We need a spraying drone, a multirotor, for contractors who treat rice, wheat and orchards far from the nearest mains socket. They work from a pickup on a farm track, and the small drones they use now spend more time being refilled than flying. Ours has to lift 60 kg of spray mix and put it all out in ten minutes or less. It should stay up at least half an hour fully loaded and still have something in hand to fly home. Whatever it runs on has to come along in the pickup.

Empty, it can't weigh more than 100 kg, because four people lift it on and off. With the rotors turning it has to stay inside a 3.2 m circle, which is the space we get on a track. If one rotor drive quits with full tanks, it must still come down under control. Someone standing next to it must be able to shut everything down, and so must someone standing outside the rotors, even if the flight controller has hung. A dead rotor drive should come off with hand tools at the field edge. Expect pesticide, fertiliser, dust, fuel spills and 40 °C.

We plan on about 50 a year, and I'd like the build cost under €20,000 each, bought units included. At that number I don't want to pay for expensive tooling that we'd never earn back. How it's made and who makes it is up to you.

# The design

**What has to leave the ground**

The payload is 60 kg. I budget 85 kg for the empty craft, but my tally of pieces is already about 89 kg, and cables and hoses will add some 4 kg. I therefore size the lift for 93 kg empty. With 19 litres of petrol at 0.74 kg/l, or 14 kg, take-off mass is 93 + 60 + 14 = 167 kg.

Petrol is not a given, so I check batteries first. Hovering at this mass takes about 35 kW. Half an hour is 17.5 kWh, and at 0.2 kWh/kg that is 87 kg of cells. Six small engines and their fuel weigh 37 + 14 = 51 kg, and cans travel in a pickup. Petrol wins.

One central engine with shafts to the rotors would need some 75 kW, and its failure would drop the craft. I give each rotor its own two-stroke opposed twin, with the propeller directly on the crankshaft. There are no gearboxes or belts between them. Thrust follows engine speed, which a servo sets at the throttle.

**Why six, and how far apart**

Four rotors cannot hold the craft level after one stops. Eight of the same propellers with the same tip gap would need hubs on a 1,307 mm radius, so a 3.43 m circle, which is too wide. Six on a 1,000 mm radius, with 813 mm propellers, sweep 2,813 mm and leave 187 mm between neighbouring tips.

Each 226 cc engine gives 20.2 N m at 5,900 rpm, or 12.5 kW. I estimate 46.5 kgf of thrust from the 32 x 12 inch propeller at that torque. Six give 279 kgf, and 279 / 167 = 1.67. With one engine dead and the opposite one throttled back, four give 186 kgf, or 1.11 times the weight. In cool air that would just hold the craft up for a descent, but not let it go on working; at 40 °C it is too little without the dump valves named below. Opposite rotors turn in opposite senses, so the remaining four still balance in yaw torque, though they cannot steer yaw apart from roll and pitch.

The propellers are laminated beech, routed on both sides and balanced. Moulded carbon would need a mould for each hand, for 150 propellers a year of each; the cost aim decides for wood. Tip speed is π x 0.813 x 5,900 / 60 = 251 m/s, just under the 260 m/s I allow for wood. Six bonded aluminium sleeves let the screws tighten metal on metal, and carry 20.2 / (6 x 0.017) = 198 N each into the hub.

**Arms and the centre**

Full thrust acts 690 mm outside the outer root clamp: 456 N x 690 mm = 315 N m. An 80 x 1.5 mm tube in 6061-T6 has a section modulus of 7,126 mm³, so it sees 44 MPa. A 60 mm tube of the same wall would see 80 MPa, all that I allow for many load cycles. Welding the arms in would soften the metal where bending peaks, so I clamp them. The two root clamps stand 160 mm apart, and the outer one takes 456 x 850 / 160 = 2.4 kN. Its two M6 screws at 3 N m hold about 5 kN.

The clamps also space two hexagonal 3 mm plates 92 mm apart, which makes a stiff box with room for distributors and hoses. Plates are laser-cut, tubes sawn and drilled in jigs, and clamps milled. None of this needs a die, which suits 50 craft and the price.

**Keeping the engines from shaking it apart**

Each engine stands on a 4 mm plate that floats between eight rubber cones. I estimate that it twists on them at 34 Hz. Idle is 25 Hz, and flight runs from 56 Hz empty to 98 Hz at full throttle, so the resonance falls between them. The price is a band around 2,040 rpm that must be run through without dwelling. Four flanged sleeves keep the engine captive if the rubber fails. FKM stands the petrol and the heat.

The throttle servo sits on the engine's side of the rubber, so shaking does not work the throttle. Horn, 52 mm link and lever form a parallelogram, and the servo covers the 75° range in 0.1 s. Its rated 1 N m puts 56 N on the 18 mm lever; the carburettor's spring and air load are still to be measured against that. The starter's rated 1.5 N m becomes 1.5 x 66 / 18 = 5.5 N m at the crank, or 35 J a turn, against an estimated 25 J of compression.

**Sixty litres that must not tip it**

A single spray tank would want the middle, where petrol and pump belong. I use two 30-litre tanks centred 300 mm either side, with the fuel tank under the hub. If one side drains and the other stays full, the moment is 30 x 9.81 x 0.3 = 88 N m. Spread over six rotors that is 22 N each, and each has over 180 N in hand.

Tanks are rotomoulded HDPE, which bears the chemicals and needs only simple moulds. Six 110-03 nozzles at 3 bar pass about 7.1 l/min, and the bought pump gives 8. The liquid takes 35 W; the pump motor turns 0.3 N m at 3,000 rpm, or 94 W. The nozzles hang on bent lances under the arm tips.

The landing frame is TIG-welded 6061 tube. Its cradle rails carry the tanks: 157 N x 200 mm = 31 N m on each, or 65 MPa at the tray's bolt holes in steady flight. The holes' edges see about twice that, so their fatigue life has still to be worked out. The frame has no springing, which saves mass but limits touchdown to about 0.5 m/s. A landing on four rotors can be harder and split a tank, so the skids need sprung feet, their travel to be worked out and drop-tested at full mass. The tank taps end 80 mm above the ground, so it lands on a track, not in stubble.

**Power, wiring and stopping**

A 22.2 V pack feeds starters and pump. Two 7.4 V packs feed controls and ignition, and either can do so alone. The ignitions run unless told to stop, so a controller's reset does not stop an engine. A red button on the deck cuts all six and the pump, but it lies inside the ring of rotors. A separate receiver does the same past both controllers, from either of two hand transmitters: one for someone outside the rotors, one for whoever works next to the craft. Its changeover contact opens the pump's supply as it stops the ignitions; a plain closing contact would leave the pump running.

Starter, ignition and servo leads run inside the arms. Fuel and spray hoses are clipped below them, and the fuel hose keeps 50 mm from the tail pipes.

**Building and servicing**

The frame is welded first, then the tanks slide into the cradle and the pump tray goes between them. Arms, posts and distributors go on the bottom plate, and the fuel tank is strapped beneath. This centre is lowered onto the frame. Slots take up 2.5 mm of weld scatter each way. Cables, top plate and electronics follow, then tip mounts, engines and, last, propellers.

An engine unit comes off with four M6 bolts, its plugs and one hose clamp, which is crimped and has to be replaced. A spray tank comes out only after the airframe is lifted off. I accept that, because tanks are rinsed and drained in place.

**Against the brief**

- 60 kg payload: met on calculated thrust, 1.67 times take-off weight, or about 1.54 in the thinner air at 40 °C (288 / 313 K), and 1.48 there with the empty craft at 100 kg; each engine and propeller must show 46 kgf on a stand, with the vanes in its wash.
- Spray out in ten minutes: met, 60 / 7.1 = 8.5 minutes.
- Half an hour with reserve: to be tested. Keeping 5 litres back leaves 10.4 kg; at an assumed 0.5 kg/kWh and 35 kW that is 36 minutes. At 100 kg empty, hovering takes about 37 kW, which leaves 34, or 38.5 kW and 32 minutes at 40 °C. If the engines burn over 0.53 kg/kWh, the fuel tank must grow.
- Energy in the pickup: met for petrol, in cans. The packs run down too, those for controls and ignition at about 10 A from 44 Ah, so a charger on the pickup or spare packs must be chosen.
- Under 100 kg empty: to be weighed. The estimate is 93 kg, over my own budget, and vanes, dump valves and sprung feet come on top and must fit in the 7 kg left.
- 3.2 m circle: met, 2.81 m.
- One drive out: missed for heading, for lift at 40 °C and for touchdown. Lift is 1.11 times the weight, but only about 1.02 at 40 °C, and the remaining four cannot steer yaw on its own; a level descent while the craft turns is to be tested. Servo-moved vanes in the rotors' wash must steer yaw, and quick-dump valves, with air inlets to match, must empty both tanks together. With the empty craft at 100 kg, lift at 40 °C is 186 x 288 / 313 / 174 = 0.98 of the weight at first and 1.50 with dry tanks, so their sizes and the height lost while dumping have to be worked out and tested.
- Stop at the craft and from outside: the button and both hand transmitters stop all six engines and the pump, to be proved before propellers go on. The button is out of safe reach while the rotors turn. Then only the second transmitter serves next to the craft, and whoever works there has to carry it; whether that will do is still to be asked of the buyer.
- Drive off with hand tools: to be tested, with clamp pliers in the kit.
- Chemicals, dust, fuel and 40 °C: missed in some materials. Petrol swells the natural rubber dampers and EPDM cable seals, which must become nitrile, and can crack the polycarbonate housings of radar and satellite receiver, which need another plastic. Bare aluminium needs a coating against fertiliser. Engine cooling and seals to be tested.
- €20,000: not costed; pieces, bought units and labour must be priced before release. Bought engines, beech propellers, flat plates and sawn tube serve it.
- 50 a year: the processes suit it.

I have yet to put the vanes, dump valves, sprung feet, changed materials and coating into the model below, and I won't release it without all of them.

design.py (build123d, millimetres) builds the pieces and their assembly, and ends with product, the parts list, where each made piece names the folder of its shop programs. Its other words: bodies: what moves as one, the first standing still; joins: how the copies of a body hold; joints: a tree, each at 0 in the pose drawn; loops: pins that close a linkage; couples: gears, screws, belts and cables; cables: drawn only; order: each copy with the way it comes from, and how far; show: about six seconds of the product at work; in_place: wound, tied or threaded where it sits; carries: the load of its use; yearly: how many are made in a year; spec: the ratings, loads, sizes and flows of such a product; drives: what moves each axis; tools: tool points with their payload; balances: it walks, flies, swims or balances. Part 1 of 4:

FILE: design.py
"""Six-engine petrol crop sprayer: six two-stroke twins, each with a propeller on its crankshaft, on an open aluminium frame."""

import functools
import math

from build123d import *


# Rotors
ROTOR_RADIUS = 1000
ARM_ANGLES = [30, 90, 150, 210, 270, 330]
BLADE_ANGLES = [0, 85, 158, 66, 79, 38]
SENSES = [1, -1, 1, -1, 1, -1]  # 1 turns anticlockwise from above; the other engines stand turned half round
PROP_D, PROP_PITCH, PROP_HUB = 813, 305, 28  # 32 x 12 in; the pitch takes the engine's full torque
PROP_PILOT, PROP_PCD, PROP_BOLTS = 10, 34, 6  # the engine hub's pilot and its circle of M5 holes
PROP_BORE = 10.2
PROP_SLEEVE, PROP_SLEEVE_HOLE = (8, 5.3), 8.1  # spacer sleeves bonded into the hub, outside and bore
BLADE_CHORDS = [64, 58, 52, 56, 64, 72, 78, 80, 80, 78, 76, 72, 66, 59, 50, 40, 22]  # at even steps from axis to tip; 46.5 kgf at 5,900 rpm
BLADE_DEPTHS = [42, 36, 24.5, 20, 17, 15, 13.5, 12.2, 11, 9.9, 8.9, 8.1, 7.3, 6.3, 5.3, 4.2, 3]
BLADE_ROOT_TWIST = [0, 6, 16, 21, 19, 17, 16]  # further out the pitch sets the angle
BLADE_TAPER, BLADE_CAMBER, BLADE_BLEND = 0.7, 0.3, 4
WASHER_D, WASHER_T = 46, 5

# Clearance holes, and the pitch of each thread
CLEAR = {3: 3.4, 4: 4.5, 5: 5.5, 6: 6.6}
PITCH = {3: 0.5, 4: 0.7, 5: 0.8, 6: 1}
COLLET_BITE, RIB_BITE = 0.1, 0.6  # how much a push-in collet is under its tube, and a plug's ribs over their bore

# Arms and their clamps. The clamp screws are drawn to 3 N m, and the cross bolts, which only locate, to 1.5 N m
ARM_Z, ARM_D, ARM_WALL = 600, 80, 1.5
ARM_ROOT, ARM_END = 135, 1070
ROOT_CLAMPS = (150, 310)
CLAMP_W, CLAMP_H, CLAMP_T, CLAMP_GAP, CLAMP_BOLT = 112, 46, 20, 1, 48
CLAMP_TAP, CLAMP_SEAT, CLAMP_RECESS, PLATE_BOLT, PLATE_TAP = 18, 16, 11, 34, 15
TIP_CLAMPS = (ROTOR_RADIUS - CLAMP_BOLT, ROTOR_RADIUS + CLAMP_BOLT)
ARM_PORT, CROSS_HOLE = 22, 6.2  # cable holes between the tip clamps, and the close holes of the cross bolts
PLUG_FACE, PLUG_SPIGOT, PLUG_LENGTH, PLUG_BORE = 4, 76.5, 32, 70
LINER_FACE, LINER_LENGTH = 3, 25
CLIP_STATIONS, CLIP_W = (480, 630, 780), 8

# Centre frame
DECK_T, DECK_FLAT, DECK_CORNER = 3, 330, 20
BOTTOM_Z, TOP_Z = ARM_Z - CLAMP_H - DECK_T, ARM_Z + CLAMP_H
FLOOR_Z, ROOF_Z = BOTTOM_Z + DECK_T, TOP_Z + DECK_T
WEDGE_ANGLES = [a - 30 for a in ARM_ANGLES]
POST_RADIUS, POST_D, POST_TAP = 358, 10, 13
WINDOW_AT, WINDOW, WINDOW_CORNER = 230, (116, 76), 20
WEDGE_WINDOW_AT, WEDGE_WINDOW = 215, 76  # the fuel neck stands free in one of these windows
HUB_WINDOW_AT, HUB_WINDOW = 85, 64
PORT_D, RISER_AT, PORT_AT, PORT_ANGLES = 40, 316, 125, (60, 120, 240, 300)  # cable and hose ports
HEAD_HOLE, KEY_HOLE, CLINCH_HOLE = 16, 8, 8.7  # for the cross bolts' heads, the clamp screws' key and the M6 clinch nuts

# Tip mount: the engine plate floats between rubber bushes
TIP_W, TIP_WAIST, TIP_CORNER, TIP_WINDOW = 128, 44, 16, 56
KEEL_TAIL, KEEL_TAIL_W = 100, 2 * TIP_WAIST
TONGUE, TONGUE_X, TONGUE_EYE, EYE_D = (30, 144), -21, 130, 14  # the keel plate's tongue leads the fuel hose out between the tail pipes
HOSE_SIDE, HOSE_OUT, HOSE_DROP, P_CLIP_W, P_CLIP_T, P_CLIP_REACH = 24, -14, 5.5, 10, 1.6, 10  # the hose's two runs under that plate, and its clips
P_CLIPS = [(-68, HOSE_SIDE, 90), (HOSE_OUT, 72, 180)]  # each clip's eye, and the way to its screw
BUSH_D, BUSH_FOOT, BUSH_H, BUSH_SQUEEZE, BUSH_PILOT, BUSH_SWAY = 30, 24, 10, 1.5, 22, 3  # BUSH_H as fitted
SLEEVE_D, SLEEVE_FLANGE, SLEEVE_CHAMFER = 10, 2, 0.3
MOUNT_T, MOUNT_WINDOW, FOOT_BOLT = 4, 36, 26
ENGINE_Z = ROOF_Z + BUSH_H + MOUNT_T
SLEEVE_H = 2 * BUSH_H + MOUNT_T

# Engine, from its foot on the crank axis: x along the cylinders, the carburettor toward +y
BORE, THROW, ROD = 60, 20, 72  # 226 cc
CYLINDER_FOOT, CYLINDER_BOLT, DOME_D = 76, 30, 35
TRANSFER, EXHAUST_PORT = (30, 70), (18, 28)  # across both transfer passages, and the exhaust's mouth
CYLINDER_Z = (82, 102)
CASE_X, CASE_Y, CASE_Z, CASE_SPLIT, NOSE_Z, SEAT_Z = 42, 40, (44, 140), 92, 161, 200
CHAMBER_D, CHAMBER_Z, WEB_D = 71, (62, 122), 64
JOURNAL, BEARING_D, BEARING_W, BEARING_Z = 20, 42, 12, (50, 122, 146)  # 6004
CRANK_PIN, WRIST_PIN, ROD_W, RUN = 16, 12, 13.6, 0.06
CRANK_LEAD = 50  # from the blades to the lower crank pin
FIN, FIN_T, FIN_FROM, FIN_PITCH, FINS, HEAD_X = (96, 94), 2.5, 68, 7.5, 8, 130
EXHAUST_X, EXHAUST_Y, EXHAUST_BOLT = 88, 50, 19
CAN_D, CAN_Y, CAN_Z, PIPE_D, PIPE_Y, PIPE_END = 50, 32, (-85, 40), 25, 42, -205
CAP_X, CAP_DROP = 151, 22
CARB_Z, CARB_HALF, CARB_BORE, FILTER_D, FILTER_L = 50, 20, 25, 68, 42
GEAR_MODULE, GEAR_TEETH, PINION_TEETH, GEAR_Z = 1.5, 66, 18, (NOSE_Z + 0.2, NOSE_Z + 8.2)
STARTER_Y, STARTER_D, STARTER_Z = -GEAR_MODULE * (GEAR_TEETH + PINION_TEETH) / 2, 36, (62, NOSE_Z - 2)
SPIGOT_D, CLUTCH, CLUTCH_TOP, HUB_FOOT = 28, (34, 40), 178, 171  # the starter wheel runs on the nose; its collar is the clutch's race

# Throttle: horn, link and lever form a parallelogram
SERVO, SERVO_HOLES, SERVO_Y, SERVO_SHAFT_X, SERVO_EAR = (40, 20), (48, 10), 62, -10, 2.5  # standard servo
LEVER, LINK, LINK_W, LINK_T, LINK_Z, LINK_EYE, THROTTLE_RANGE = 18, 52, 10, 4, 16.2, 4.1, 75
CARB_Y = SERVO_Y + math.sqrt(LINK**2 - SERVO_SHAFT_X**2)
LINK_ANGLE = math.degrees(math.acos(-SERVO_SHAFT_X / LINK))
LEVER_ANGLE = LINK_ANGLE - 90 - THROTTLE_RANGE / 2
FUEL_INLET = (-8, CARB_Y + 12, CARB_Z - CARB_HALF - 12)
CHOKE_Y, CHOKE_Z, CHOKE_SHAFT, CHOKE_RANGE, CARB_MOUTH = CARB_Y + 24, CARB_Z + 36, 5, 85, CARB_Y + 32

# Ignition and spray lance under each tip, from the rotor axis
IGNITION, IGNITION_BOLT = (70, 50, 26), 18
LANCE_D, LANCE_WALL, LANCE_BEND, LANCE_SLOPE = 12, 2, 30, 68
LANCE_START, LANCE_KNEE, LANCE_END, LANCE_DROP = -118, -58, 52, 162
GRIP_AT, GRIP, GRIP_CAP, GRIP_BOLT = -88, (36, 16, 12), (36, 12, 12), 12
LANCE_Z, PUSH_IN, NOZZLE_X, NOZZLE_NECK, UNION_STOP, UNION_BARB = BOTTOM_Z - GRIP[1], 14, 9, 26, 4, 22
CAP_NUT = (18, 1.5, 9)  # the nozzle cap's thread M18 x 1.5, and its length

# Landing frame, TIG-welded
HOOP_D, HOOP_X, LEG_Y, HOOP_Z, HOOP_BEND, TUBE_WALL = 28, 350, 500, 530, 130, 2
SKID_D, SKID_KNEE, SKID_RISE, SKID_SLOPE, SKID_BEND = 30, 445, 105, 45, HOOP_BEND
SKID_Z = SKID_D / 2
RAIL_D, SIDE_RAIL_Z, CROSS_RAIL_Z, TOP_RAIL_Y = 25, 225, 265, 290
TIE_D, TIE_Z = 16, 390
CRADLE_D, CRADLE_X, LOADED_WALL = 22, 164, 3  # hoops, side rails and cradle rails carry tanks and landings on a thicker wall
EAR, TIE_EAR, VENT_D, VENT_AT = 8, 12, 3, 60  # a notched tube stops this far from its mate's axis
RAIL_SADDLE, RAIL_CAP, RAIL_CLAMP_BOLT, FRAME_CLAMP_X = (56, BOTTOM_Z - HOOP_Z, 20), (56, 18, 20), 20, 125
WELD_PLAY, FRAME_WASHER = 2.5, (12, 6.4, 1.6)  # slots in the bottom plate take up the frame's scatter each way

# Spray tanks, 30 litres each, from the shoulder that rests in the cradle
TANK_WALL = 3
STRAP_W, STRAP_T, STRAP_TAIL, STRAP_X, STRAP_Y = 25, 1.5, 10, CRADLE_X + CRADLE_D / 2, (185, 295)
GROOVE, GROOVE_W, GROOVE_FLANK = 5, STRAP_W + 2, 20  # straps and hangers lie in moulded grooves, whose flanks keep the tanks from sliding
GROOVE_LIP = (6, 0.2)  # the radius of a groove's lips, and how far outside the wall it runs out
TANK, TANK_Y, TANK_CORNER, TANK_CROWN, TANK_HEEL = (2 * (STRAP_X + GROOVE), 380, 200), 300, 45, 40, 10
TANK_Z = SIDE_RAIL_Z + CRADLE_D / 2
HOPPER, HOPPER_DEPTH, HOPPER_SLOPE, HOPPER_CORNER, HOPPER_EDGE = (264, 340), 115, 22, 75, 15
RIB_Z, RIB_R, RIB_SUNK = (60, 95, 130), 10, 6  # a groove's axis lies RIB_SUNK outside the wall
FILLER = (72, 82)  # beside the arm that passes over the tank
OUTLET_HOLE, OUTLET_DROP, OUTLET_REACH, TAP_PLUG, TAP_SEAT = 16, 20, 42, 18, (-34, -8)
STRAP_PAD, STRAP_GAP = (250, STRAP_W, 8), 5.5  # foam, squeezed by a third

# Necks and caps. A neck is given by its thread and its bore: M115 x 3 takes a hand, M60 x 3 a petrol nozzle
SPRAY_NECK, FUEL_NECK, NECK_PITCH, NECK_H, NECK_THREAD = (115, 100), (60, 42), 3, 26, 16
NECK_FLANGE, NECK_PILOT, NECK_PLAY, NECK_LIP = (8, 4), 4, 0.2, (1.5, 2)  # each as a width and a height; the narrow lip sinks into the seal under a hand's torque
CAP_WALL, CAP_H, CAP_DEPTH, CAP_RELIEF, CAP_VENT, CAP_SEAL_T, CAP_FLUTES, CAP_FLUTE_D, CAP_FLUTE_H = 7, 20, 16, (0.5, 6), 8, 4, 16, 8, 13
CAP_THREAD, CAP_SQUEEZE = CAP_DEPTH - CAP_RELIEF[1], 0.3 * CAP_SEAL_T

# Fuel tank, 19 litres, from its floor
FUEL_FLOOR, FUEL_H, FUEL_SLOPE, FUEL_CORNER, FUEL_HEEL, FUEL_CROWN = (480, 370), 95, 25, 45, 30, 12
SUMP, SUMP_DEPTH, SUMP_SLOPE, SUMP_CORNER = (270, 200), 55, 50, 90  # between the spray tanks; it keeps the outlet under petrol as the craft tilts
FUEL_RIB_X, PROBE_X, PROBE_L, PROBE_HEAD = (40, 130), HUB_WINDOW_AT, 122, (34, 10)
PAD, PAD_Y, PAD_GAP = (40, 40, 20), 188, 14  # foam, squeezed by a third
FUEL_Z = BOTTOM_Z - PAD_GAP - FUEL_H
FUEL_NECK_H = 150
HANGER_X, HANGER_BOLT_Y, HANGER_END, HANGER_BEND = 175, 246, 256, 3
CUP_D, CUP_H, CUP_WALL, CUP_COLLAR, CUP_GRIP = 124, 20, 3, 12, 0.5  # the spill cup round the fuel neck
DRAIN_AT, DRAIN_BOSS, DRAIN_HOLE, DRAIN_Y = 52, (14, 14), 18, 45  # its drain, which ends at the front tie rail

# Pump tray between the tanks
TRAY, TRAY_T, TRAY_BOLT_Y, TRAY_WINDOW = (500, 140), 2, 55, 24
TRAY_TOP = TANK_Z + TRAY_T
PUMP_X, PUMP_AXIS, PUMP_FEET, PUMP_INLET, PUMP_OUTLET = -160, 57, (130, 70), (105, 0, 77), (105, 28, 30)
STRAINER_BOLT, STRAINER_OUTLET = 20, 26
METER_X, METER_BOLT, METER_REACH = 95, 22, 53
RADAR_X, RADAR, RADAR_BOLT = 212, (66, 66, 20), 22

# Hoses and plug leads by their outsides. Each barb is drawn with the end of its hose pushed over it
FUEL_D, SPRAY_D, FEED_D, SUCTION_D, PLUG_LEAD_D = 6, 10, 14, 16, 6
BAND_W, BAND_T = 7, 0.6  # ear clamps

# Hub: distributors
SPLITTER_D, SPLITTER_BOLT, SPLITTER_REACH, SPLITTER_INLET = 50, 15, 42, 52
FUEL_SPLITTER, SPRAY_SPLITTER = (24, 7, 17), (32, 8, 23)  # height, level of the branches, level of the inlet

# Electronics on the top plate
BOX, BOX_WALL, BOX_CORNER, BOX_EAR, BOX_X = (180, 110, 54), 3, 7, 14, (0, -216)
BOX_ROOM_CORNER, LID_T, GASKET_T, GASKET_W, GASKET_CORNER, LID_TAP = 22, 3, 3, 8, 20, 9
LID_BOSS, LID_EDGE, LID_VENT = (6, 2), 5.5, 3  # the lid seats on four bosses, and squeezes its foam gasket by a third
LID_Z = BOX[2] + LID_BOSS[1]
LID_SCREWS = [(sx * (BOX[0] / 2 - LID_EDGE), sy * (BOX[1] / 2 - LID_EDGE)) for sx in (-1, 1) for sy in (-1, 1)]
DAMPER_D, DAMPER_H = 10, 15
DAMPER_SPOTS = [(sx * (BOX[0] + BOX_EAR) / 2, sy * 35) for sx in (-1, 1) for sy in (-1, 1)]
BOX_Z = ROOF_Z + DAMPER_H
SEAL, SEAL_LIP, SEAL_PITCH, SEAL_WAYS, LEAD_D = (126, 14), 2, 14, 9, 5
BOARD, BOARD_T, BOARD_CORNER, BOARD_HOLE, SOCKET_Y = (156, 80), 1.6, 4, 3.2, 32
BOARD_SCREWS = [(-70, -32), (-70, 32), (0, -17), (0, 17), (70, -32), (70, 32)]
BOSS_D, BOSS_H, BOSS_TAP = 8, 8, 7.5
BOARD_Z = BOX_WALL + BOSS_H
SEAL_X = [SEAL_PITCH * (k - SEAL_WAYS // 2) for k in range(SEAL_WAYS)]
PACK, PACK_Y = (190, 76, 60), 230
HOLDER_T, HOLDER_H, HOLDER_L, HOLDER_TAB, HOLDER_RELIEF, HOLDER_SIDE = 1.5, 22, 232, 30, 3, 170
MAT_T, WALL_PAD, WALL_PAD_X, WALL_PAD_Z = 2, (28, 16), 60, 13  # rubber keeps the packs off the tray's floor and walls
HOLDER_BOLTS = [(sx * 107, sy * 28) for sx in (-1, 1) for sy in (-1, 1)]
RADIO_AT, KILL_AT, RADIO, RADIO_BOLT = (290, -68), (-195, -225), (52, 32, 18), 17
RELAY_AT, RELAY_BOX, RELAY_BOLT, RELAY_WELL = (-180, 215), (100, 86, 46), (36, 28), 3  # beside the main battery, across the deck from the fuel neck
STOP_AT, STOP_HOLE = (290, 72), 22.5
GNSS_POST = 1

UP, DOWN = (0, 0, 1), (0, 0, -1)
FOOT = (Align.CENTER, Align.CENTER, Align.MIN)


def sin(a):
    return math.sin(math.radians(a))


def cos(a):
    return math.cos(math.radians(a))


def tan(a):
    return math.tan(math.radians(a))


def spun(x, y, angle):
    """The point (x, y) turned about the origin."""
    return x * cos(angle) - y * sin(angle), x * sin(angle) + y * cos(angle)


def corners(x, y):
    return [(sx * x, sy * y) for sx in (-1, 1) for sy in (-1, 1)]


def rod(d, start, end, mode=Mode.ADD):
    """A round bar, or a hole, between two points of the part in hand."""
    way = Vector(end) - Vector(start)
    add(Solid.make_cylinder(d / 2, way.length, Plane(start, z_dir=way)), mode=mode)


def bore(d, start, end):
    rod(d, start, end, Mode.SUBTRACT)


def block(xs, ys, zs, r=0, along=Axis.Z, mode=Mode.ADD):
    """A block between two values on each axis; its edges along one axis are rounded."""
    solid = Solid.make_box(xs[1] - xs[0], ys[1] - ys[0], zs[1] - zs[0], Plane((xs[0], ys[0], zs[0])))
    add(solid.fillet(r, solid.edges().filter_by(along)) if r else solid, mode=mode)


def both(v):
    return -v, v


def half_section(points, plane=Plane.XZ):
    """The face to revolve, from (radius, height) corners."""
    return plane * Face(Wire.make_polygon([(r, z, 0) for r, z in points]))


def spun_part(points):
    with BuildPart() as part:
        revolve(half_section(points), Axis.Z)
    return part.part


def tapped(d, start, end, male=False):
    return {"male": male, "d": d, "pitch": PITCH[d], "from": list(start), "to": list(end)}


# ---------------------------------------------------------------- centre frame

CLAMP_SCREWS = [spun(u, v, a) for a in ARM_ANGLES for u in ROOT_CLAMPS for v in both(CLAMP_BOLT)]
DECK_SCREWS = [spun(u, v, a) for a in ARM_ANGLES for u in ROOT_CLAMPS for v in both(PLATE_BOLT)]
ROOT_PINS = [spun(ROOT_CLAMPS[0], 0, a) for a in ARM_ANGLES]
POST_SPOTS = [spun(POST_RADIUS, 0, a) for a in WEDGE_ANGLES]
FRAME_CLAMP_SPOTS = corners(FRAME_CLAMP_X, TOP_RAIL_Y)
FRAME_BOLTS = [(x, y + dy) for x, y in FRAME_CLAMP_SPOTS for dy in both(RAIL_CLAMP_BOLT)]
HANGER_BOLTS = corners(HANGER_X, HANGER_BOLT_Y)
SPLITTER_BOLTS = [(0, y) for y in both(SPLITTER_BOLT)]
RISERS = [(x, 0) for x in both(RISER_AT)]
PORTS = [spun(PORT_AT, 0, a) for a in PORT_ANGLES]
RELAY_SCREWS = [(RELAY_AT[0] + x, RELAY_AT[1] + y) for x, y in corners(*RELAY_BOLT)]
DAMPERS = [(bx + x, y) for bx in BOX_X for x, y in DAMPER_SPOTS]
HOLDER_SCREWS = [(x, py + y) for py in (PACK_Y, -PACK_Y) for x, y in HOLDER_BOLTS]
RADIO_SCREWS = [(x + dx, y) for x, y in (RADIO_AT, KILL_AT) for dx in both(RADIO_BOLT)]


def deck(holes, slots=()):
    """A six-sided plate with a window over each arm, round holes given as (diameter, places), and slots along y for M6."""
    with BuildPart() as plate:
        with BuildSketch() as outline:
            RegularPolygon(DECK_FLAT, len(ARM_ANGLES), major_radius=False)
            fillet(outline.vertices(), DECK_CORNER)
            with PolarLocations(WINDOW_AT, len(ARM_ANGLES), ARM_ANGLES[0]):
                RectangleRounded(*WINDOW, WINDOW_CORNER, mode=Mode.SUBTRACT)
            for d, places in holes:
                with Locations(*places):
                    Circle(d / 2, mode=Mode.SUBTRACT)
            if slots:
                with Locations(*slots):
                    SlotCenterToCenter(2 * WELD_PLAY, CLEAR[6], 90, mode=Mode.SUBTRACT)
        extrude(amount=DECK_T)
    return plate.part


def make_bottom_plate():
    return deck([
        (CLEAR[6], CLAMP_SCREWS),
        (CLINCH_HOLE, ROOT_PINS),
        (CLEAR[5], POST_SPOTS + HANGER_BOLTS),
        (CLEAR[4], SPLITTER_BOLTS),
        (WEDGE_WINDOW, [spun(WEDGE_WINDOW_AT, 0, a) for a in WEDGE_ANGLES]),
        (HUB_WINDOW, [spun(HUB_WINDOW_AT, 0, a) for a in WEDGE_ANGLES]),
        (PORT_D, RISERS),
    ], FRAME_BOLTS)


def make_top_plate():
    return deck([
        (CLEAR[6], DECK_SCREWS),
        (KEY_HOLE, CLAMP_SCREWS),
        (KEY_HOLE + WELD_PLAY, FRAME_BOLTS),
        (HEAD_HOLE, ROOT_PINS),
        (CLEAR[5], POST_SPOTS),
        (CLEAR[4], RELAY_SCREWS + DAMPERS + HOLDER_SCREWS + RADIO_SCREWS),
        (WEDGE_WINDOW, [(x, 0) for x in both(WEDGE_WINDOW_AT)]),
        (PORT_D, [*PORTS, RELAY_AT]),
        (DRAIN_HOLE, [(WEDGE_WINDOW_AT + DRAIN_AT, 0)]),
        (STOP_HOLE, [STOP_AT]),
    ])


def make_corner_post():
    length = 2 * CLAMP_H
    with BuildPart() as post:
        Cylinder(POST_D / 2, length, align=FOOT)
        chamfer(post.edges().filter_by(GeomType.CIRCLE), 0.3)
        for end, way in ((0, 1), (length, -1)):
            bore(5, (0, 0, end), (0, 0, end + way * POST_TAP))
            bore(5 - PITCH[5], (0, 0, end), (0, 0, end + way * (POST_TAP + 3)))
    return post.part


def clamp_outline(size, seat):
    """Half a clamp about the tube's axis, z; its screws run along y."""
    with BuildSketch() as outline:
        with Locations((0, CLAMP_GAP / 2)):
            Rectangle(size[0], size[1] - CLAMP_GAP / 2, align=(Align.CENTER, Align.MIN))
        fillet(outline.vertices().group_by(Axis.Y)[-1], 2)
        Circle(seat / 2, mode=Mode.SUBTRACT)
    return outline.sketch


def make_clamp_saddle():
    """Tapped from the split for the clamp screws, and from its back for the plate. It lies under the arm at the root, and over it at the tip."""
    with BuildPart() as saddle:
        extrude(clamp_outline((CLAMP_W, CLAMP_H), ARM_D), CLAMP_T / 2, both=True)
        bore(CROSS_HOLE, (0, 0, 0), (0, CLAMP_H, 0))
        for x in both(CLAMP_BOLT):
            bore(6 - PITCH[6], (x, 0, 0), (x, CLAMP_H, 0))
            bore(6, (x, 0, 0), (x, CLAMP_GAP / 2 + CLAMP_TAP, 0))
            bore(6, (x, CLAMP_H - CLAMP_TAP, 0), (x, CLAMP_H, 0))
    return saddle.part


def make_clamp_cap():
    """Counterbored for the clamp screws, and tapped for the plate."""
    with BuildPart() as cap:
        extrude(clamp_outline((CLAMP_W, CLAMP_H), ARM_D), CLAMP_T / 2, both=True)
        bore(CROSS_HOLE, (0, 0, 0), (0, CLAMP_H, 0))
        for x in both(CLAMP_BOLT):
            bore(CLEAR[6], (x, 0, 0), (x, CLAMP_H, 0))
            bore(CLAMP_RECESS, (x, CLAMP_SEAT, 0), (x, CLAMP_H, 0))
        for x in both(PLATE_BOLT):
            bore(6, (x, CLAMP_H - PLATE_TAP, 0), (x, CLAMP_H, 0))
            bore(6 - PITCH[6], (x, CLAMP_H - PLATE_TAP - 2, 0), (x, CLAMP_H, 0))
    return cap.part


def small_clamp(size, seat, d, places):
    """Half a clamp with through holes at the given distances from its middle."""
    with BuildPart() as half:
        extrude(clamp_outline(size, seat), size[2] / 2, both=True)
        for x in places:
            bore(d, (x, 0, 0), (x, size[1], 0))
    return half.part


def make_arm():
    """Along x, measured from the centre of the frame."""
    with BuildPart() as arm:
        with BuildSketch(Plane.YZ.offset(ARM_ROOT)):
            Circle(ARM_D / 2)
            Circle(ARM_D / 2 - ARM_WALL, mode=Mode.SUBTRACT)
        extrude(amount=ARM_END - ARM_ROOT)
        for x in (ROOT_CLAMPS[0], TIP_CLAMPS[1]):
            bore(CROSS_HOLE, (x, 0, -ARM_D), (x, 0, ARM_D))
        bore(ARM_PORT, (ROTOR_RADIUS, -ARM_D, 0), (ROTOR_RADIUS, ARM_D, 0))
    return arm.part


def make_arm_plug():
    """Closes the tube and backs it under the outer clamp; the cross bolt holds it."""
    r, spigot, pin_z = ARM_D / 2, PLUG_SPIGOT / 2, TIP_CLAMPS[1] - ARM_END
    with BuildPart() as plug:
        revolve(half_section([(0, PLUG_FACE), (r - 1.5, PLUG_FACE), (r, PLUG_FACE - 1.5), (r, 0), (spigot, 0), (spigot, 1 - PLUG_LENGTH),
                              (spigot - 1, -PLUG_LENGTH), (PLUG_BORE / 2, -PLUG_LENGTH), (PLUG_BORE / 2, 0), (0, 0)]), Axis.Z)
        bore(CLEAR[6], (-ARM_D, 0, pin_z), (ARM_D, 0, pin_z))
    return plug.part


def make_arm_liner():
    """Keeps the cables off the tube's edge and backs it under the inner clamp; the cross bolt holds it."""
    r, spigot, mouth, pin_z = ARM_D / 2 - 0.5, PLUG_SPIGOT / 2, PLUG_BORE / 2, ARM_ROOT - ROOT_CLAMPS[0]
    with BuildPart() as liner:
        revolve(half_section([(mouth + 2, LINER_FACE), (r, LINER_FACE), (r, 0), (spigot, 0), (spigot, 1 - LINER_LENGTH), (spigot - 1, -LINER_LENGTH),
                              (mouth, -LINER_LENGTH), (mouth, LINER_FACE - 2)]), Axis.Z)
        bore(CLEAR[6], (-ARM_D, 0, pin_z), (ARM_D, 0, pin_z))
    return liner.part


# ---------------------------------------------------------------- tip mount

def tip_outline(screws_y, keel=False):
    """Four lobes over the clamp screws, with a waist that lets servo and cables pass."""
    with BuildSketch() as outline:
        Rectangle(TIP_W, TIP_W)
        with Locations(*[(0, y) for y in both(TIP_W / 2)]):
            Rectangle(TIP_W - 4 * TIP_CORNER, TIP_W - 2 * TIP_WAIST, mode=Mode.SUBTRACT)
        if keel:
            Rectangle(KEEL_TAIL, KEEL_TAIL_W, align=(Align.MAX, Align.CENTER))
            with Locations((TONGUE_X, 0)):
                Rectangle(*TONGUE, align=(Align.CENTER, Align.MIN))
        fillet(outline.vertices(), 8)
        with Locations(*corners(CLAMP_BOLT, screws_y), (CLAMP_BOLT, 0)):
            Circle(CLEAR[6] / 2, mode=Mode.SUBTRACT)
    return outline.sketch


def make_tip_plate():
    with BuildPart() as plate:
        extrude(tip_outline(CLAMP_BOLT), DECK_T)
        Hole(TIP_WINDOW / 2)
    return plate.part


IGNITION_SCREWS = [(0, y) for y in both(IGNITION_BOLT)]
GRIP_SCREWS = [(GRIP_AT, y) for y in both(GRIP_BOLT)]
P_CLIP_SCREWS = [(x + P_CLIP_REACH * cos(a), y + P_CLIP_REACH * sin(a)) for x, y, a in P_CLIPS]


def make_keel_plate():
    """It lies with its tongue under the carburettor. A key reaches the clamp screws through its lobes."""
    with BuildPart() as plate:
        extrude(tip_outline(PLATE_BOLT, keel=True), DECK_T)
        with Locations(*IGNITION_SCREWS, *GRIP_SCREWS, *P_CLIP_SCREWS):
            Hole(CLEAR[4] / 2)
        with Locations(*corners(CLAMP_BOLT, CLAMP_BOLT)):
            Hole(KEY_HOLE / 2)
        with Locations((TONGUE_X, TONGUE_EYE)):
            Hole(EYE_D / 2)
    return plate.part


SERVO_SCREWS = [(x, SERVO_Y + y) for x, y in corners(SERVO_HOLES[0] / 2, SERVO_HOLES[1] / 2)]


def make_engine_plate():
    """Its top is the engine's foot."""
    with BuildPart() as plate:
        with BuildSketch(Plane.XY.offset(-MOUNT_T)) as outline:
            RectangleRounded(TIP_W, TIP_W, TIP_CORNER)
            Rectangle(SERVO_HOLES[0] + 14, SERVO_Y + SERVO[1], align=(Align.CENTER, Align.MIN))
            fillet([v for v in outline.vertices() if v.Y > 0 and abs(v.X) < SERVO[0]], 6)
            with Locations((0, SERVO_Y)):
                RectangleRounded(SERVO[0] + 0.6, SERVO[1] + 0.6, 1.5, mode=Mode.SUBTRACT)
        extrude(amount=MOUNT_T)
        Hole(MOUNT_WINDOW / 2)
        with Locations(*corners(CLAMP_BOLT, CLAMP_BOLT)):
            Hole(BUSH_PILOT / 2)
        with Locations(*corners(FOOT_BOLT, FOOT_BOLT)):
            Hole(CLEAR[6] / 2)
        with Locations(*SERVO_SCREWS):
            Hole(3 / 2)
    return plate.part


BUSH_TOP = BUSH_H + MOUNT_T / 2
BUSH_BORE = [(SLEEVE_D / 2 + BUSH_SWAY, BUSH_TOP), (SLEEVE_D / 2, 0.5), (SLEEVE_D / 2, -BUSH_SQUEEZE)]


def make_isolator_bush():
    """A cone at its free height, in 60 Shore A; two meet in the engine plate. The engine twists on its eight at about 34 Hz, between idle (25 Hz) and
    flight (56 Hz empty, 98 Hz at full throttle). The flared bores let it sway."""
    with BuildPart() as bush:
        revolve(half_section([(BUSH_FOOT / 2, -BUSH_SQUEEZE), (BUSH_D / 2, BUSH_H), (BUSH_PILOT / 2, BUSH_H), (BUSH_PILOT / 2, BUSH_TOP), *BUSH_BORE]), Axis.Z)
    return bush.part


def make_isolator_sleeve():
    """Sets the squeeze of the bushes; its flange keeps the engine captive."""
    top, r = SLEEVE_H + SLEEVE_FLANGE, SLEEVE_D / 2
    with BuildPart() as sleeve:
        revolve(half_section([(CLEAR[6] / 2, 0), (r - SLEEVE_CHAMFER, 0), (r, SLEEVE_CHAMFER), (r, SLEEVE_H), (BUSH_D / 2, SLEEVE_H), (BUSH_D / 2, top), (CLEAR[6] / 2, top)]), Axis.Z)
    return sleeve.part


def make_throttle_link():
    with BuildPart() as link:
        with BuildSketch():
            SlotCenterPoint((LINK / 2, 0), (LINK, 0), LINK_W)
        extrude(amount=LINK_T)
        with Locations((0, 0), (LINK, 0)):
            Hole(LINK_EYE / 2)
    return link.part


def blade_section(k, sense):
    """The aerofoil k steps from the axis, as its back and its face; the first ones blend from the oval hub."""
    x = k * PROP_D / 2 / (len(BLADE_CHORDS) - 1)
    angle = BLADE_ROOT_TWIST[k] if k < len(BLADE_ROOT_TWIST) else math.degrees(math.atan(PROP_PITCH / (2 * math.pi * x)))
    blend, step = min(k / BLADE_BLEND, 1), 15
    taper = BLADE_TAPER * blend

    def spot(turn):
        thick = sin(turn) * (1 + taper * cos(turn)) / (1 + 0.38 * taper**2) / 2
        ahead, high = spun(BLADE_CHORDS[k] / 2 * cos(turn), BLADE_DEPTHS[k] * (thick + BLADE_CAMBER * blend * (sin(turn) ** 2 - 0.8)), angle)
        return Vector(x, sense * ahead, PROP_HUB / 2 + high)

    def side(first, last):
        turns = range(first, last + 1, step)
        ends = [(spot(first + 0.5) - spot(first)) * 2 * step, (spot(last) - spot(last - 0.5)) * 2 * step]
        return Edge.make_spline([spot(turn) for turn in turns], ends, parameters=list(range(len(turns))), scale=False)

    return Wire([side(0, 180), side(180, 360)])


PROP_SCREWS = [spun(PROP_PCD / 2, 0, 30 + 360 / PROP_BOLTS * k) for k in range(PROP_BOLTS)]


def propeller(sense):
    """With its sleeves in, it is balanced on a mandrel to 3 g mm by lacquer on the light blade."""
    with BuildPart() as blade:
        add(Solid.make_loft([blade_section(k, sense) for k in range(len(BLADE_CHORDS))]))
        Box(PROP_D + 10, 2 * max(BLADE_CHORDS), PROP_HUB, align=FOOT, mode=Mode.INTERSECT)
    with BuildPart() as prop:
        with PolarLocations(0, 2):
            add(blade.part)
        Hole(PROP_BORE / 2)
        with Locations(*PROP_SCREWS):
            Hole(PROP_SLEEVE_HOLE / 2)
    return prop.part


def make_left_propeller():
    """Turns anticlockwise from above."""
    return propeller(1)


def make_right_propeller():
    return propeller(-1)


def make_propeller_washer():
    with BuildPart() as washer:
        Cylinder(WASHER_D / 2, WASHER_T, align=FOOT)
        chamfer(washer.edges().sort_by(Axis.Z)[-1], 1)
        Hole(PROP_BORE / 2)
        with Locations(*PROP_SCREWS):
            Hole(CLEAR[5] / 2)
    return washer.part


def bent_tube(d, wall, points, radius):
    with BuildPart() as tube:
        with BuildLine() as path:
            FilletPolyline(*points, radius=radius)
        with BuildSketch(Plane(points[0], x_dir=UP, z_dir=Vector(points[1]) - Vector(points[0]))):
            Circle(d / 2)
            Circle(d / 2 - wall, mode=Mode.SUBTRACT)
        sweep(path=path.wire())
    return tube.part


LANCE_PATH = [(LANCE_START, 0), (LANCE_KNEE, 0), (LANCE_KNEE + LANCE_DROP / tan(LANCE_SLOPE), -LANCE_DROP), (LANCE_END, -LANCE_DROP)]


def make_lance():
    return bent_tube(LANCE_D, LANCE_WALL, LANCE_PATH, LANCE_BEND)


def make_lance_saddle():
    return small_clamp(GRIP, LANCE_D, 4, both(GRIP_BOLT))


def make_lance_cap():
    return small_clamp(GRIP_CAP, LANCE_D, CLEAR[4], both(GRIP_BOLT))


# ---------------------------------------------------------------- landing frame

HOOP_PATH = [(-LEG_Y, EAR), (-LEG_Y, HOOP_Z - SKID_Z), (LEG_Y, HOOP_Z - SKID_Z), (LEG_Y, EAR)]
SKID_TIP = SKID_KNEE + SKID_RISE / tan(SKID_SLOPE)
SKID_PATH = [(-SKID_TIP, SKID_RISE), (-SKID_KNEE, 0), (SKID_KNEE, 0), (SKID_TIP, SKID_RISE)]
# Each rail: diameter, wall, half the span between its mates' axes, their diameter, where its ends stop short
RAILS = {
    "side": (RAIL_D, LOADED_WALL, HOOP_X, HOOP_D, EAR),
    "cross": (RAIL_D, TUBE_WALL, LEG_Y, HOOP_D, EAR),
    "tie": (TIE_D, TUBE_WALL, LEG_Y, HOOP_D, TIE_EAR),
    "cradle": (CRADLE_D, LOADED_WALL, LEG_Y, RAIL_D, EAR),
}


def make_hoop():
    with BuildPart() as hoop:
        add(bent_tube(HOOP_D, LOADED_WALL, HOOP_PATH, HOOP_BEND))
        for x in both(LEG_Y):
            bore(SKID_D, (x, 0, -HOOP_D), (x, 0, HOOP_D))
        bore(VENT_D, (-LEG_Y, VENT_AT, 0), (-LEG_Y, VENT_AT, HOOP_D))
    return hoop.part


def make_skid():
    return bent_tube(SKID_D, TUBE_WALL, SKID_PATH, SKID_BEND)


def rail(d, wall, half, mate, ear, holes=()):
    """A tube along x, notched at both ends for mates that run along z, and vented for welding."""
    with BuildPart() as tube:
        with BuildSketch(Plane.YZ):
            Circle(d / 2)
            Circle(d / 2 - wall, mode=Mode.SUBTRACT)
        extrude(amount=half - ear, both=True)
        for x in both(half):
            bore(mate, (x, 0, -d), (x, 0, d))
        for start, end in holes:
            bore(CLEAR[5], start, end)
        if not holes:
            bore(VENT_D, (half - VENT_AT, 0, 0), (half - VENT_AT, 0, d))
    return tube.part


def make_side_rail():
    """Also the two top rails, which span the same hoops."""
    return rail(*RAILS["side"])


def make_cross_rail():
    return rail(*RAILS["cross"])


def make_tie_rail():
    return rail(*RAILS["tie"])


STRAP_STATIONS = [s * y for s in (-1, 1) for y in STRAP_Y]


def make_cradle_rail():
    """Its bolts work in shear, and their lock nuts are drawn to 2 N m only, which the tube bears."""
    straps = [((x, 0, -CRADLE_D), (x, 0, CRADLE_D)) for x in STRAP_STATIONS]
    tray = [((x, -CRADLE_D, 0), (x, CRADLE_D, 0)) for x in both(TRAY_BOLT_Y)]
    return rail(*RAILS["cradle"], straps + tray)


def make_rail_saddle():
    """Two screws go through the bottom plate and this saddle into the cap, so the clamp finds its place on the rail before it is drawn tight."""
    return small_clamp(RAIL_SADDLE, RAIL_D, CLEAR[6], both(RAIL_CLAMP_BOLT))


def make_rail_cap():
    return small_clamp(RAIL_CAP, RAIL_D, 6, both(RAIL_CLAMP_BOLT))


# ---------------------------------------------------------------- tanks

def hopper(size, depth, slope, corner, inset):
    """A funnel that hangs from a tank's floor."""
    shift = inset / cos(slope) - inset * tan(slope)
    with BuildPart() as funnel:
        for z, narrower in ((inset, shift), (inset - depth, shift + depth * tan(slope))):
            with BuildSketch(Plane.XY.offset(z)):
                RectangleRounded(size[0] - 2 * narrower, size[1] - 2 * narrower, corner - narrower)
        loft(ruled=True)
        fillet(funnel.edges().group_by(Axis.Z)[0], HOPPER_EDGE - inset)
    return funnel.part


def strap_groove(line, radius, outward, inset):
    """The room that a strap's groove takes, along a line on the tank's outside; outward is the way out of the wall at the line's start."""
    floor, lip, half = -GROOVE - inset, GROOVE_LIP[1] - inset, GROOVE_W / 2 + inset / cos(GROOVE_FLANK) - inset * tan(GROOVE_FLANK)
    rim = half + (lip - floor) * tan(GROOVE_FLANK)
    side = [(floor, half), (lip, rim), (lip, rim + GROOVE_LIP[0]), (GROOVE, rim + GROOVE_LIP[0])]
    with BuildSketch() as section:
        Polygon(*[(x, -y) for x, y in side], *side[::-1], align=None)
        fillet([v for v in section.vertices() if abs(abs(v.Y) - rim) < 0.01], GROOVE_LIP[0] - inset)
    with BuildPart() as groove:
        with BuildLine() as path:
            FilletPolyline(*line, radius=radius)
        sweep(Plane(line[0], x_dir=outward, z_dir=Vector(line[1]) - Vector(line[0])) * section.face(), path.wire())
    return groove.part


@functools.cache
def spray_tank_body(inset):
    """The tank's outside, or with inset the room within its wall."""
    side, top = TANK[0] / 2, TANK[2]
    with BuildPart() as body:
        with BuildSketch(Plane.XY.offset(inset)):
            RectangleRounded(TANK[0] - 2 * inset, TANK[1] - 2 * inset, TANK_CORNER - inset)
        extrude(amount=TANK[2] - 2 * inset)
        fillet(body.edges().group_by(Axis.Z)[-1], TANK_CROWN - inset)
        fillet(body.edges().group_by(Axis.Z)[0], TANK_HEEL - inset)
        add(hopper(HOPPER, HOPPER_DEPTH, HOPPER_SLOPE, HOPPER_CORNER, inset))
        for y in both(TANK[1] / 2 + RIB_SUNK):
            for z in RIB_Z:
                bore(2 * (RIB_R + inset), (-TANK[0], y, z), (TANK[0], y, z))
        with Locations(*[(0, y - TANK_Y) for y in STRAP_Y]):
            add(strap_groove([(side, 0, -GROOVE), (side, 0, top), (-side, 0, top), (-side, 0, -GROOVE)], TANK_CROWN, (1, 0, 0), inset), mode=Mode.SUBTRACT)
    return body.part


def neck_hole(size):
    return size[1] + 2 * NECK_PILOT


def make_spray_tank():
    with BuildPart() as tank:
        add(spray_tank_body(0))
        add(spray_tank_body(TANK_WALL), mode=Mode.SUBTRACT)
        bore(neck_hole(SPRAY_NECK), (*FILLER, TANK[2] - 2 * TANK_WALL), (*FILLER, TANK[2]))
        bore(OUTLET_HOLE, (0, 0, -HOPPER_DEPTH), (0, 0, 0))
    return tank.part


@functools.cache
def fuel_tank_body(inset):
    heel, high = FUEL_FLOOR[1] / 2, FUEL_H + GROOVE
    brim = heel + high * tan(FUEL_SLOPE)
    with BuildPart() as body:
        for z in (inset, FUEL_H - inset):
            wider = z * tan(FUEL_SLOPE) - inset / cos(FUEL_SLOPE)
            with BuildSketch(Plane.XY.offset(z)):
                RectangleRounded(FUEL_FLOOR[0] + 2 * wider, FUEL_FLOOR[1] + 2 * wider, FUEL_CORNER + wider)
        loft(ruled=True)
        fillet(body.edges().group_by(Axis.Z)[-1], FUEL_CROWN - inset)
        fillet(body.edges().group_by(Axis.Z)[0], FUEL_HEEL - inset)
        add(hopper(SUMP, SUMP_DEPTH, SUMP_SLOPE, SUMP_CORNER, inset))
        for x in [x for rib in FUEL_RIB_X for x in both(rib)]:
            bore(2 * (RIB_R + inset), (x, -FUEL_FLOOR[1], FUEL_H + RIB_SUNK), (x, FUEL_FLOOR[1], FUEL_H + RIB_SUNK))
        with Locations(*[(x, 0) for x in both(HANGER_X)]):
            add(strap_groove([(0, brim, high), (0, heel, 0), (0, -heel, 0), (0, -brim, high)], FUEL_HEEL, (0, cos(FUEL_SLOPE), -sin(FUEL_SLOPE)), inset), mode=Mode.SUBTRACT)
    return body.part


def make_fuel_tank():
    with BuildPart() as tank:
        add(fuel_tank_body(0))
        add(fuel_tank_body(TANK_WALL), mode=Mode.SUBTRACT)
        for d, x in ((neck_hole(FUEL_NECK), WEDGE_WINDOW_AT), (OUTLET_HOLE, PROBE_X)):
            bore(d, (x, 0, FUEL_H - 2 * TANK_WALL), (x, 0, FUEL_H))
        bore(OUTLET_HOLE, (0, 0, -SUMP_DEPTH), (0, 0, 0))
    return tank.part


def neck_outside(size, height):
    """From the lip down to the flange's rim, as (radius, height) corners."""
    r, lip, shoulder = size[0] / 2, size[1] / 2 + NECK_LIP[0], height - NECK_LIP[1]
    return [(lip, height), (lip + 0.5, shoulder), (r - 2, shoulder), (r, shoulder - 2), (r, NECK_FLANGE[1]), (r + NECK_FLANGE[0], NECK_FLANGE[1]), (r + NECK_FLANGE[0], 0)]


def neck(size, height):
    """Spin-welded into the tank by its flange."""
    pilot, inner = neck_hole(size) / 2 - NECK_PLAY, size[1] / 2
    return spun_part([*neck_outside(size, height), (pilot, 0), (pilot, -TANK_WALL), (inner, -TANK_WALL), (inner, height)])


def make_filler_neck():
    return neck(SPRAY_NECK, NECK_H)


def make_fuel_neck():
    return neck(FUEL_NECK, FUEL_NECK_H)


def screw_cap(size):
    """Open toward -z, with a hole for the breather valve and flutes for the fingers."""
    thread = size[0] / 2
    r, relief = thread + CAP_WALL, thread + CAP_RELIEF[0]
    with BuildPart() as cap:
        revolve(half_section([(0, CAP_H), (r - 2, CAP_H), (r, CAP_H - 2), (r, 0), (thread, 0), (thread, CAP_THREAD), (relief, CAP_THREAD),
                              (relief, CAP_DEPTH), (0, CAP_DEPTH)]), Axis.Z)
        Hole(CAP_VENT / 2)
        with BuildSketch(Plane.XY.offset(CAP_H)):
            with PolarLocations(r + CAP_FLUTE_D / 4, CAP_FLUTES):
                Circle(CAP_FLUTE_D / 2)
        extrude(amount=-CAP_FLUTE_H, mode=Mode.SUBTRACT)
    return cap.part


def make_filler_cap():
    return screw_cap(SPRAY_NECK)


def make_fuel_cap():
    return screw_cap(FUEL_NECK)


def sponge_seal(size):
    """At its free thickness. It stays in the cap, behind the thread."""
    with BuildPart() as seal:
        Cylinder(size[0] / 2, CAP_SEAL_T, align=FOOT)
        Hole(size[1] / 2 - CAP_SEAL_T)
    return seal.part


def make_cap_seal():
    return sponge_seal(SPRAY_NECK)


def make_fuel_cap_seal():
    return sponge_seal(FUEL_NECK)


CUP_BORE = FUEL_NECK[0] / 2 - CUP_GRIP
CUP_INSIDE = [(CUP_D / 2 - CUP_WALL + 0.5, CUP_H), (CUP_D / 2 - CUP_WALL, CUP_WALL), (CUP_BORE + CUP_WALL + 0.5, CUP_WALL), (CUP_BORE + CUP_WALL, CUP_COLLAR), (CUP_BORE, CUP_COLLAR)]


def make_spill_cup():
    """Its collar grips the fuel neck and its floor shuts the deck's window; what is spilt leaves by a hose that is bonded into the boss."""
    with BuildPart() as cup:
        revolve(half_section([(CUP_BORE, 0), (CUP_D / 2, 0), (CUP_D / 2 + 0.5, CUP_H), *CUP_INSIDE]), Axis.Z)
        rod(DRAIN_BOSS[0], (DRAIN_AT, 0, 0), (DRAIN_AT, 0, -DRAIN_BOSS[1]))
        bore(SPRAY_D, (DRAIN_AT, 0, 0), (DRAIN_AT, 0, -DRAIN_BOSS[1]))
        bore(SPRAY_D - 3, (DRAIN_AT, 0, 0), (DRAIN_AT, 0, CUP_WALL))
    return cup.part


STRAP_TOP, STRAP_BEND = CRADLE_D / 2 + TANK[2] - GROOVE + STRAP_GAP, TANK_CROWN - GROOVE


def make_tank_strap():
    """Over the tank and down to the cradle rails; the origin lies between their axes."""
    top, x = STRAP_TOP, STRAP_X
    with BuildPart() as strap:
        with BuildSketch(Plane.XZ):
            for grown, mode in ((STRAP_T, Mode.ADD), (0, Mode.SUBTRACT)):
                RectangleRounded(2 * (x + grown), 2 * (top + grown), STRAP_BEND + grown, mode=mode)
            split(bisect_by=Plane.XZ.offset(STRAP_TAIL), keep=Keep.BOTTOM)
        extrude(amount=STRAP_W / 2, both=True)
        bore(CLEAR[5], (-TANK[0], 0, 0), (TANK[0], 0, 0))
    return strap.part


# The hanger's middle line: it follows its groove in the fuel tank's floor and sides, and ends in two feet under the bottom plate
HANGER_HEEL = FUEL_FLOOR[1] / 2 + (STRAP_T / 2 - GROOVE) * tan((90 - FUEL_SLOPE) / 2)
HANGER_RISE, HANGER_ROLL = BOTTOM_Z - FUEL_Z - GROOVE, FUEL_HEEL - GROOVE
HANGER_KNEE = HANGER_HEEL + HANGER_RISE * tan(FUEL_SLOPE)

def make_fuel_hanger():
    low, high = -STRAP_T / 2, HANGER_RISE - STRAP_T / 2
    with BuildPart() as hanger:
        with BuildSketch(Plane.XZ):
            with BuildLine() as middle:
                Polyline((-HANGER_END, high), (-HANGER_KNEE, high), (-HANGER_HEEL, low), (HANGER_HEEL, low), (HANGER_KNEE, high), (HANGER_END, high))
                fillet(middle.vertices().group_by(Axis.Y)[0], HANGER_ROLL + STRAP_T / 2)
                fillet([v for v in middle.vertices() if abs(abs(v.X) - HANGER_KNEE) < 0.01], HANGER_BEND + STRAP_T / 2)
            trace(line_width=STRAP_T)
        extrude(amount=STRAP_W / 2, both=True)
        with Locations(*[(x, 0) for x in both(HANGER_BOLT_Y)]):
            Hole(CLEAR[5] / 2)
    return hanger.part


def foam_pad(size):
    """At its free thickness."""
    with BuildPart() as pad:
        with BuildSketch():
            RectangleRounded(size[0], size[1], 4)
        extrude(amount=size[2])
    return pad.part


def make_tank_pad():
    return foam_pad(PAD)


def make_strap_pad():
    return foam_pad(STRAP_PAD)


TRAY_BOLTS = corners(CRADLE_X, TRAY_BOLT_Y)
PUMP_SCREWS = [(PUMP_X + x, y) for x, y in corners(PUMP_FEET[0] / 2, PUMP_FEET[1] / 2)]
METER_SCREWS = [(METER_X + x, PUMP_OUTLET[1]) for x in both(METER_BOLT)]
STRAINER_SCREWS = [(x, 0) for x in both(STRAINER_BOLT)]
RADAR_SCREWS = [(RADAR_X + x, 0) for x in both(RADAR_BOLT)]


def make_pump_tray():
    with BuildPart() as tray:
        with BuildSketch():
            RectangleRounded(*TRAY, 15)
        extrude(amount=TRAY_T)
        Hole(TRAY_WINDOW / 2)
        with Locations(*TRAY_BOLTS):
            Hole(CLEAR[5] / 2)
        with Locations(*PUMP_SCREWS, *METER_SCREWS, *STRAINER_SCREWS, *RADAR_SCREWS):
            Hole(CLEAR[4] / 2)
    return tray.part


# ---------------------------------------------------------------- electronics

def make_electronics_box():
    with BuildPart() as box:
        with BuildSketch():
            RectangleRounded(BOX[0], BOX[1], BOX_CORNER)
        extrude(amount=BOX[2])
        with BuildSketch():
            RectangleRounded(BOX[0] + 2 * BOX_EAR, BOX[1], BOX_CORNER)
        extrude(amount=BOX_WALL)
        with BuildSketch(Plane.XY.offset(BOX_WALL)):
            RectangleRounded(BOX[0] - 2 * BOX_WALL, BOX[1] - 2 * BOX_WALL, BOX_ROOM_CORNER)
        extrude(amount=BOX[2], mode=Mode.SUBTRACT)
        block(both(SEAL[0] / 2), both(BOX[1]), (BOX[2] - SEAL[1], BOX[2]), mode=Mode.SUBTRACT)
        for x, y in BOARD_SCREWS:
            rod(BOSS_D, (x, y, 0), (x, y, BOARD_Z))
            bore(3, (x, y, BOARD_Z), (x, y, BOARD_Z - BOSS_TAP))
            bore(3 - PITCH[3], (x, y, BOARD_Z), (x, y, BOARD_Z - BOSS_TAP - 1.5))
        for x, y in LID_SCREWS:
            rod(LID_BOSS[0], (x, y, BOX[2]), (x, y, LID_Z))
            bore(3, (x, y, LID_Z), (x, y, LID_Z - LID_TAP))
            bore(3 - PITCH[3], (x, y, LID_Z), (x, y, LID_Z - LID_TAP - 2))
        with Locations(*DAMPER_SPOTS):
            Hole(CLEAR[4] / 2)
    return box.part


def make_box_lid():
    with BuildPart() as lid:
        with BuildSketch():
            RectangleRounded(BOX[0], BOX[1], BOX_CORNER)
        extrude(amount=LID_T)
        Hole(LID_VENT / 2)
        with Locations(*LID_SCREWS):
            Hole(CLEAR[3] / 2)
    return lid.part


def make_lid_gasket():
    with BuildPart() as gasket:
        with BuildSketch():
            RectangleRounded(BOX[0], BOX[1], BOX_CORNER)
            RectangleRounded(BOX[0] - 2 * GASKET_W, BOX[1] - 2 * GASKET_W, GASKET_CORNER, mode=Mode.SUBTRACT)
        extrude(amount=GASKET_T)
        with Locations(*LID_SCREWS):
            Hole(LID_BOSS[0] / 2)
    return gasket.part


def bare_board():
    with BuildPart() as board:
        with BuildSketch():
            RectangleRounded(*BOARD, BOARD_CORNER)
        extrude(amount=BOARD_T)
        with Locations(*BOARD_SCREWS):
            Hole(BOARD_HOLE / 2)
    return board.part


def make_flight_board():
    return bare_board()


def make_power_board():
    return bare_board()


HOLDER_INSIDE = (PACK[0] / 2 + MAT_T, PACK[1] / 2 + MAT_T)


def make_battery_tray():
    """Two side walls and two end tabs bent up from the floor, which runs on as four ears."""
    t, (x, y) = HOLDER_T, HOLDER_INSIDE
    with BuildPart() as tray:
        with BuildSketch():
            RectangleRounded(HOLDER_L, 2 * (y - t), 4)
            with Locations(*[(s * (x - t + HOLDER_L / 2), 0) for s in (-1, 1)]):
                Rectangle(HOLDER_L, HOLDER_TAB + 2 * HOLDER_RELIEF, mode=Mode.SUBTRACT)
        extrude(amount=t)
        for plane, half, length in ((Plane.YZ, y, HOLDER_SIDE), (Plane.XZ, x, HOLDER_TAB)):
            with BuildSketch(plane):
                RectangleRounded(2 * (half + t), 4 * HOLDER_H, 2 * t, align=(Align.CENTER, Align.MIN))
                with Locations((0, t)):
                    RectangleRounded(2 * half, 4 * HOLDER_H, t, align=(Align.CENTER, Align.MIN), mode=Mode.SUBTRACT)
                Rectangle(HOLDER_L, 2 * HOLDER_H, mode=Mode.INTERSECT)
            extrude(amount=length / 2, both=True)
        with Locations(*HOLDER_BOLTS):
            Hole(CLEAR[4] / 2)
    return tray.part


def make_battery_mat():
    with BuildPart() as mat:
        with BuildSketch():
            RectangleRounded(PACK[0] - 3, PACK[1] - 3, 4)
        extrude(amount=MAT_T)
    return mat.part


def make_battery_pad():
    with BuildPart() as pad:
        with BuildSketch():
            RectangleRounded(*WALL_PAD, 3)
        extrude(amount=MAT_T)
    return pad.part


# ---------------------------------------------------------------- the bought engine, part by part

def crankcase(keep):
    (low, high), split_plane = CASE_Z, Plane.XY.offset(CASE_SPLIT)
    with BuildPart() as case:
        block(both(35), both(35), (0, 16), 8)
        rod(56, (0, 0, 16), (0, 0, low))
        block(both(CASE_X), both(CASE_Y), CASE_Z, 4)
        revolve(half_section([(0, high), (33, high), (29, high + 8), (26, NOSE_Z), (0, NOSE_Z)]), Axis.Z)
        rod(SPIGOT_D, (0, 0, NOSE_Z), (0, 0, GEAR_Z[1] + 0.2))
        rod(SPIGOT_D + 4, (0, 0, GEAR_Z[1] + 0.2), (0, 0, HUB_FOOT - 0.4))  # circlip
        block((30, CASE_X), both(7), (high, high + 14), 2)  # Hall sensor over the crank web
        block(both(12), (STARTER_Y, -20), (high, high + 14))  # starter bracket
        bore(STARTER_D, (0, STARTER_Y, high), (0, STARTER_Y, NOSE_Z))
        for x, y in corners(CASE_X - 8, CASE_Y - 8):
            rod(8.5, (x, y, high), (x, y, high + 5))
        bore(CHAMBER_D, (0, 0, CHAMBER_Z[0]), (0, 0, CHAMBER_Z[1]))
        bore(BEARING_D - 5, (0, 0, 20), (0, 0, BEARING_Z[2]))
        bore(JOURNAL + RUN, (0, 0, high), (0, 0, HUB_FOOT))  # lip seal
        for z in BEARING_Z:
            bore(BEARING_D, (0, 0, z), (0, 0, z + BEARING_W))
        bore(BEARING_D - 5, (0, 0, high), (0, 0, BEARING_Z[2] + BEARING_W + 1))
        for side, z in zip((1, -1), CYLINDER_Z):
            bore(BORE, (side * (BEARING_D / 2 + 5), 0, z), (side * CASE_X, 0, z))
        block(both(15), (0, CASE_Y), (CASE_SPLIT - 17, CASE_SPLIT + 17), 5, Axis.Y, Mode.SUBTRACT)
        for x, y in corners(FOOT_BOLT, FOOT_BOLT):
            bore(6, (x, y, 0), (x, y, 14))
        split(bisect_by=split_plane, keep=keep)
    return case.part


def make_lower_crankcase():
    return crankcase(Keep.BOTTOM)


def make_upper_crankcase():
    return crankcase(Keep.TOP)


def make_cylinder():
    """Along x from the crank axis, its exhaust toward +y."""
    crown = THROW + ROD + 25
    with BuildPart() as cylinder:
        block((CASE_X, CASE_X + 8), both(CYLINDER_FOOT / 2), both(CYLINDER_FOOT / 2), 8, Axis.X)
        rod(BORE + 10, (CASE_X, 0, 0), (HEAD_X, 0, 0))
        block((CASE_X, EXHAUST_X), both(TRANSFER[0] / 2 + 4), both(CYLINDER_FOOT / 2), 10, Axis.X)  # transfer passages
        for k in range(FINS):
            x = FIN_FROM + k * FIN_PITCH
            block((x, x + FIN_T), both(FIN[0] / 2), both(FIN[1] / 2), 20, Axis.X)
        block((HEAD_X - 3, HEAD_X), both(39), both(38), 20, Axis.X)
        for z, half, high in ((14, 36, 13), (22, 33, 11), (30, 26, 8)):
            for s in (-1, 1):
                block((HEAD_X - 2, HEAD_X + high), both(half), (s * z - 1.2, s * z + 1.2))
        block((EXHAUST_X - 13, EXHAUST_X + 13), (0, EXHAUST_Y), both(EXHAUST_BOLT + 7), 5, Axis.Y)
        for y, z in corners(CYLINDER_BOLT, CYLINDER_BOLT):
            rod(8.5, (CASE_X, y, z), (CASE_X + 13, y, z))
        bore(BORE, (CASE_X, 0, 0), (crown, 0, 0))
        bore(DOME_D, (crown, 0, 0), (crown + 5, 0, 0))
        bore(10, (crown, 0, 0), (HEAD_X, 0, 0))  # spark plug M10 x 1
        block((CASE_X, EXHAUST_X - 4), both(TRANSFER[0] / 2), both(TRANSFER[1] / 2), 5, Axis.X, Mode.SUBTRACT)
        block((EXHAUST_X - EXHAUST_PORT[0] / 2, EXHAUST_X + EXHAUST_PORT[0] / 2), (0, EXHAUST_Y), both(EXHAUST_PORT[1] / 2), 4, Axis.Y, Mode.SUBTRACT)
        for z in both(EXHAUST_BOLT):
            bore(5, (EXHAUST_X, EXHAUST_Y, z), (EXHAUST_X, EXHAUST_Y - 13, z))
    return cylinder.part


def make_spark_plug():
    """With its screened cap, whose elbow points down."""
    with BuildPart() as plug:
        rod(10, (HEAD_X - 8, 0, 0), (HEAD_X, 0, 0))
        with BuildSketch(Plane.YZ.offset(HEAD_X)):
            RegularPolygon(8, 6, major_radius=False)
        extrude(amount=8)
        rod(19, (HEAD_X + 8, 0, 0), (CAP_X + 9, 0, 0))
        rod(12, (CAP_X, 0, 0), (CAP_X, 0, -CAP_DROP))
    return plug.part
